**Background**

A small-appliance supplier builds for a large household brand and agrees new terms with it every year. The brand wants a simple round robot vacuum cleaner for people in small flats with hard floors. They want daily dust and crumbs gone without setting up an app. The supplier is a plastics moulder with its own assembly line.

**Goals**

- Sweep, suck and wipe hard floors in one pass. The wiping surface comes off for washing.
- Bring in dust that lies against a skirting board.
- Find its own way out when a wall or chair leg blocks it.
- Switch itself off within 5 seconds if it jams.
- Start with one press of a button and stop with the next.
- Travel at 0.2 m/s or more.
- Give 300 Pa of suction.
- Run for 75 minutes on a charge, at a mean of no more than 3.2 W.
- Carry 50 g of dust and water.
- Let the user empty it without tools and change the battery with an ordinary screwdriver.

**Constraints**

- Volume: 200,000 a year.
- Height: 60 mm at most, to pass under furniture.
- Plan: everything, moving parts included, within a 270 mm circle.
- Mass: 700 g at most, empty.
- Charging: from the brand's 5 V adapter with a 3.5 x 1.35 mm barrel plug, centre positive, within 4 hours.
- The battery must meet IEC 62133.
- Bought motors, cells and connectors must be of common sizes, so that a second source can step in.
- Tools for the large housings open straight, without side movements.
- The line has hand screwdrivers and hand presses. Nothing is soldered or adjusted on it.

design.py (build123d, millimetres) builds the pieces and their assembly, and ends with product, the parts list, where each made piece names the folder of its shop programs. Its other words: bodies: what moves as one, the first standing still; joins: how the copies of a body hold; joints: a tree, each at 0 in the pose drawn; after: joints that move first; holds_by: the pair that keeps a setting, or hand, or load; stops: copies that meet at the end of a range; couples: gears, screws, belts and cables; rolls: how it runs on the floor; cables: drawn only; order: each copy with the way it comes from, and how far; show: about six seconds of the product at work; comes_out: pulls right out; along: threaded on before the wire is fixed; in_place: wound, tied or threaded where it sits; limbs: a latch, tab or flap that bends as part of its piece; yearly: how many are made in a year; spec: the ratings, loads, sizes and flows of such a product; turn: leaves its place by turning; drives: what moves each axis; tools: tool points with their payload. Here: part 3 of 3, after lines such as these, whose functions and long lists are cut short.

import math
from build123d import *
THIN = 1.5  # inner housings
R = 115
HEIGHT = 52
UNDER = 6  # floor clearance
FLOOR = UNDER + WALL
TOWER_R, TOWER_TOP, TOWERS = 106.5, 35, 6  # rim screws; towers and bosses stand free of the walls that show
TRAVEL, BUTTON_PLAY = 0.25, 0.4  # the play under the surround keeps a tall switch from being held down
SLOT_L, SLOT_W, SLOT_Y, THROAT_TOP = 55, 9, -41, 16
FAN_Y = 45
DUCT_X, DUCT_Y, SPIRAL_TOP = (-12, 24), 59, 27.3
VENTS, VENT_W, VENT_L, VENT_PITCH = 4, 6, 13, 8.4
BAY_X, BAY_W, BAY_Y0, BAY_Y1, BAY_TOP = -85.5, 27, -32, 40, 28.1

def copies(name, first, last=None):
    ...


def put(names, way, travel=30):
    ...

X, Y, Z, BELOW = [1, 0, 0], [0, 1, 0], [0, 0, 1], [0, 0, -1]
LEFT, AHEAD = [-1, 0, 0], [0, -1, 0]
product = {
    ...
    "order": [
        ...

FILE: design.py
        put("Fan cover-1", Z, 50), put(copies("Screw", 15, 18), Z, 50),
        put("Charging socket-1", Z), put("@board", Z), put(copies("Screw", 19, 20), Z), put(["Cell plug-1", *copies("Two-pin plug", 1, 3)], AHEAD, 7),
        put("Button-1", Z), put("Button surround-1", Z), put("Upper shell-1", Z, 55), put(copies("Rim screw", 1, TOWERS), BELOW, 50),
        put("Cell pad-1", BELOW, 35), put("Cell-1", BELOW, 35), put("@cell plug", BELOW, 35),
        {"put": ["Battery door-1"], "turn": {"at": [BAY_X, BAY_Y0 - 1.8, UNDER + THIN / 2], "axis": X, "angle": -10}, "path": [[0, 2.6, -0.4], [0, 0, -20]]}, put("Screw-21", BELOW),
        put("@dust box", Z, 50), put("Lid-1", Z, 20),
        put("@left brush", BELOW, 15), put("@right brush", BELOW, 15), put("@mop", BELOW),
    ],
    "show": [
        {"move": {"button": TRAVEL}, "seconds": 0.3}, {"move": {"button": 0}, "light": True, "seconds": 0.3},
        {"move": {"main shaft": -2880, "drive wheels": 1440, "fan": 7200}, "seconds": 2.2, "steady": True},
        {"move": {"main shaft": -3240, "fan": 10800}, "seconds": 1.2, "steady": True},
        {"move": {"main shaft": -5760, "drive wheels": 2700, "fan": 17280}, "seconds": 2, "steady": True},
    ],
    "spec": {"size": [2 * R, 2 * R, HEIGHT], "grams": 580, "volts": 3.7, "watts": 3.2, "run_hours": 1.25,
             "flows": [{"of": "air", "bar": 0.003, "in": [0, SLOT_Y, FLOOR], "out": [sum(DUCT_X) / 2 + VENT_PITCH / 2, FAN_Y + DUCT_Y - VENT_L / 2, FLOOR - 0.5], "bore": 4}]},  # the lowest passage is the slit of 4 x 75 over the filter's frame
}
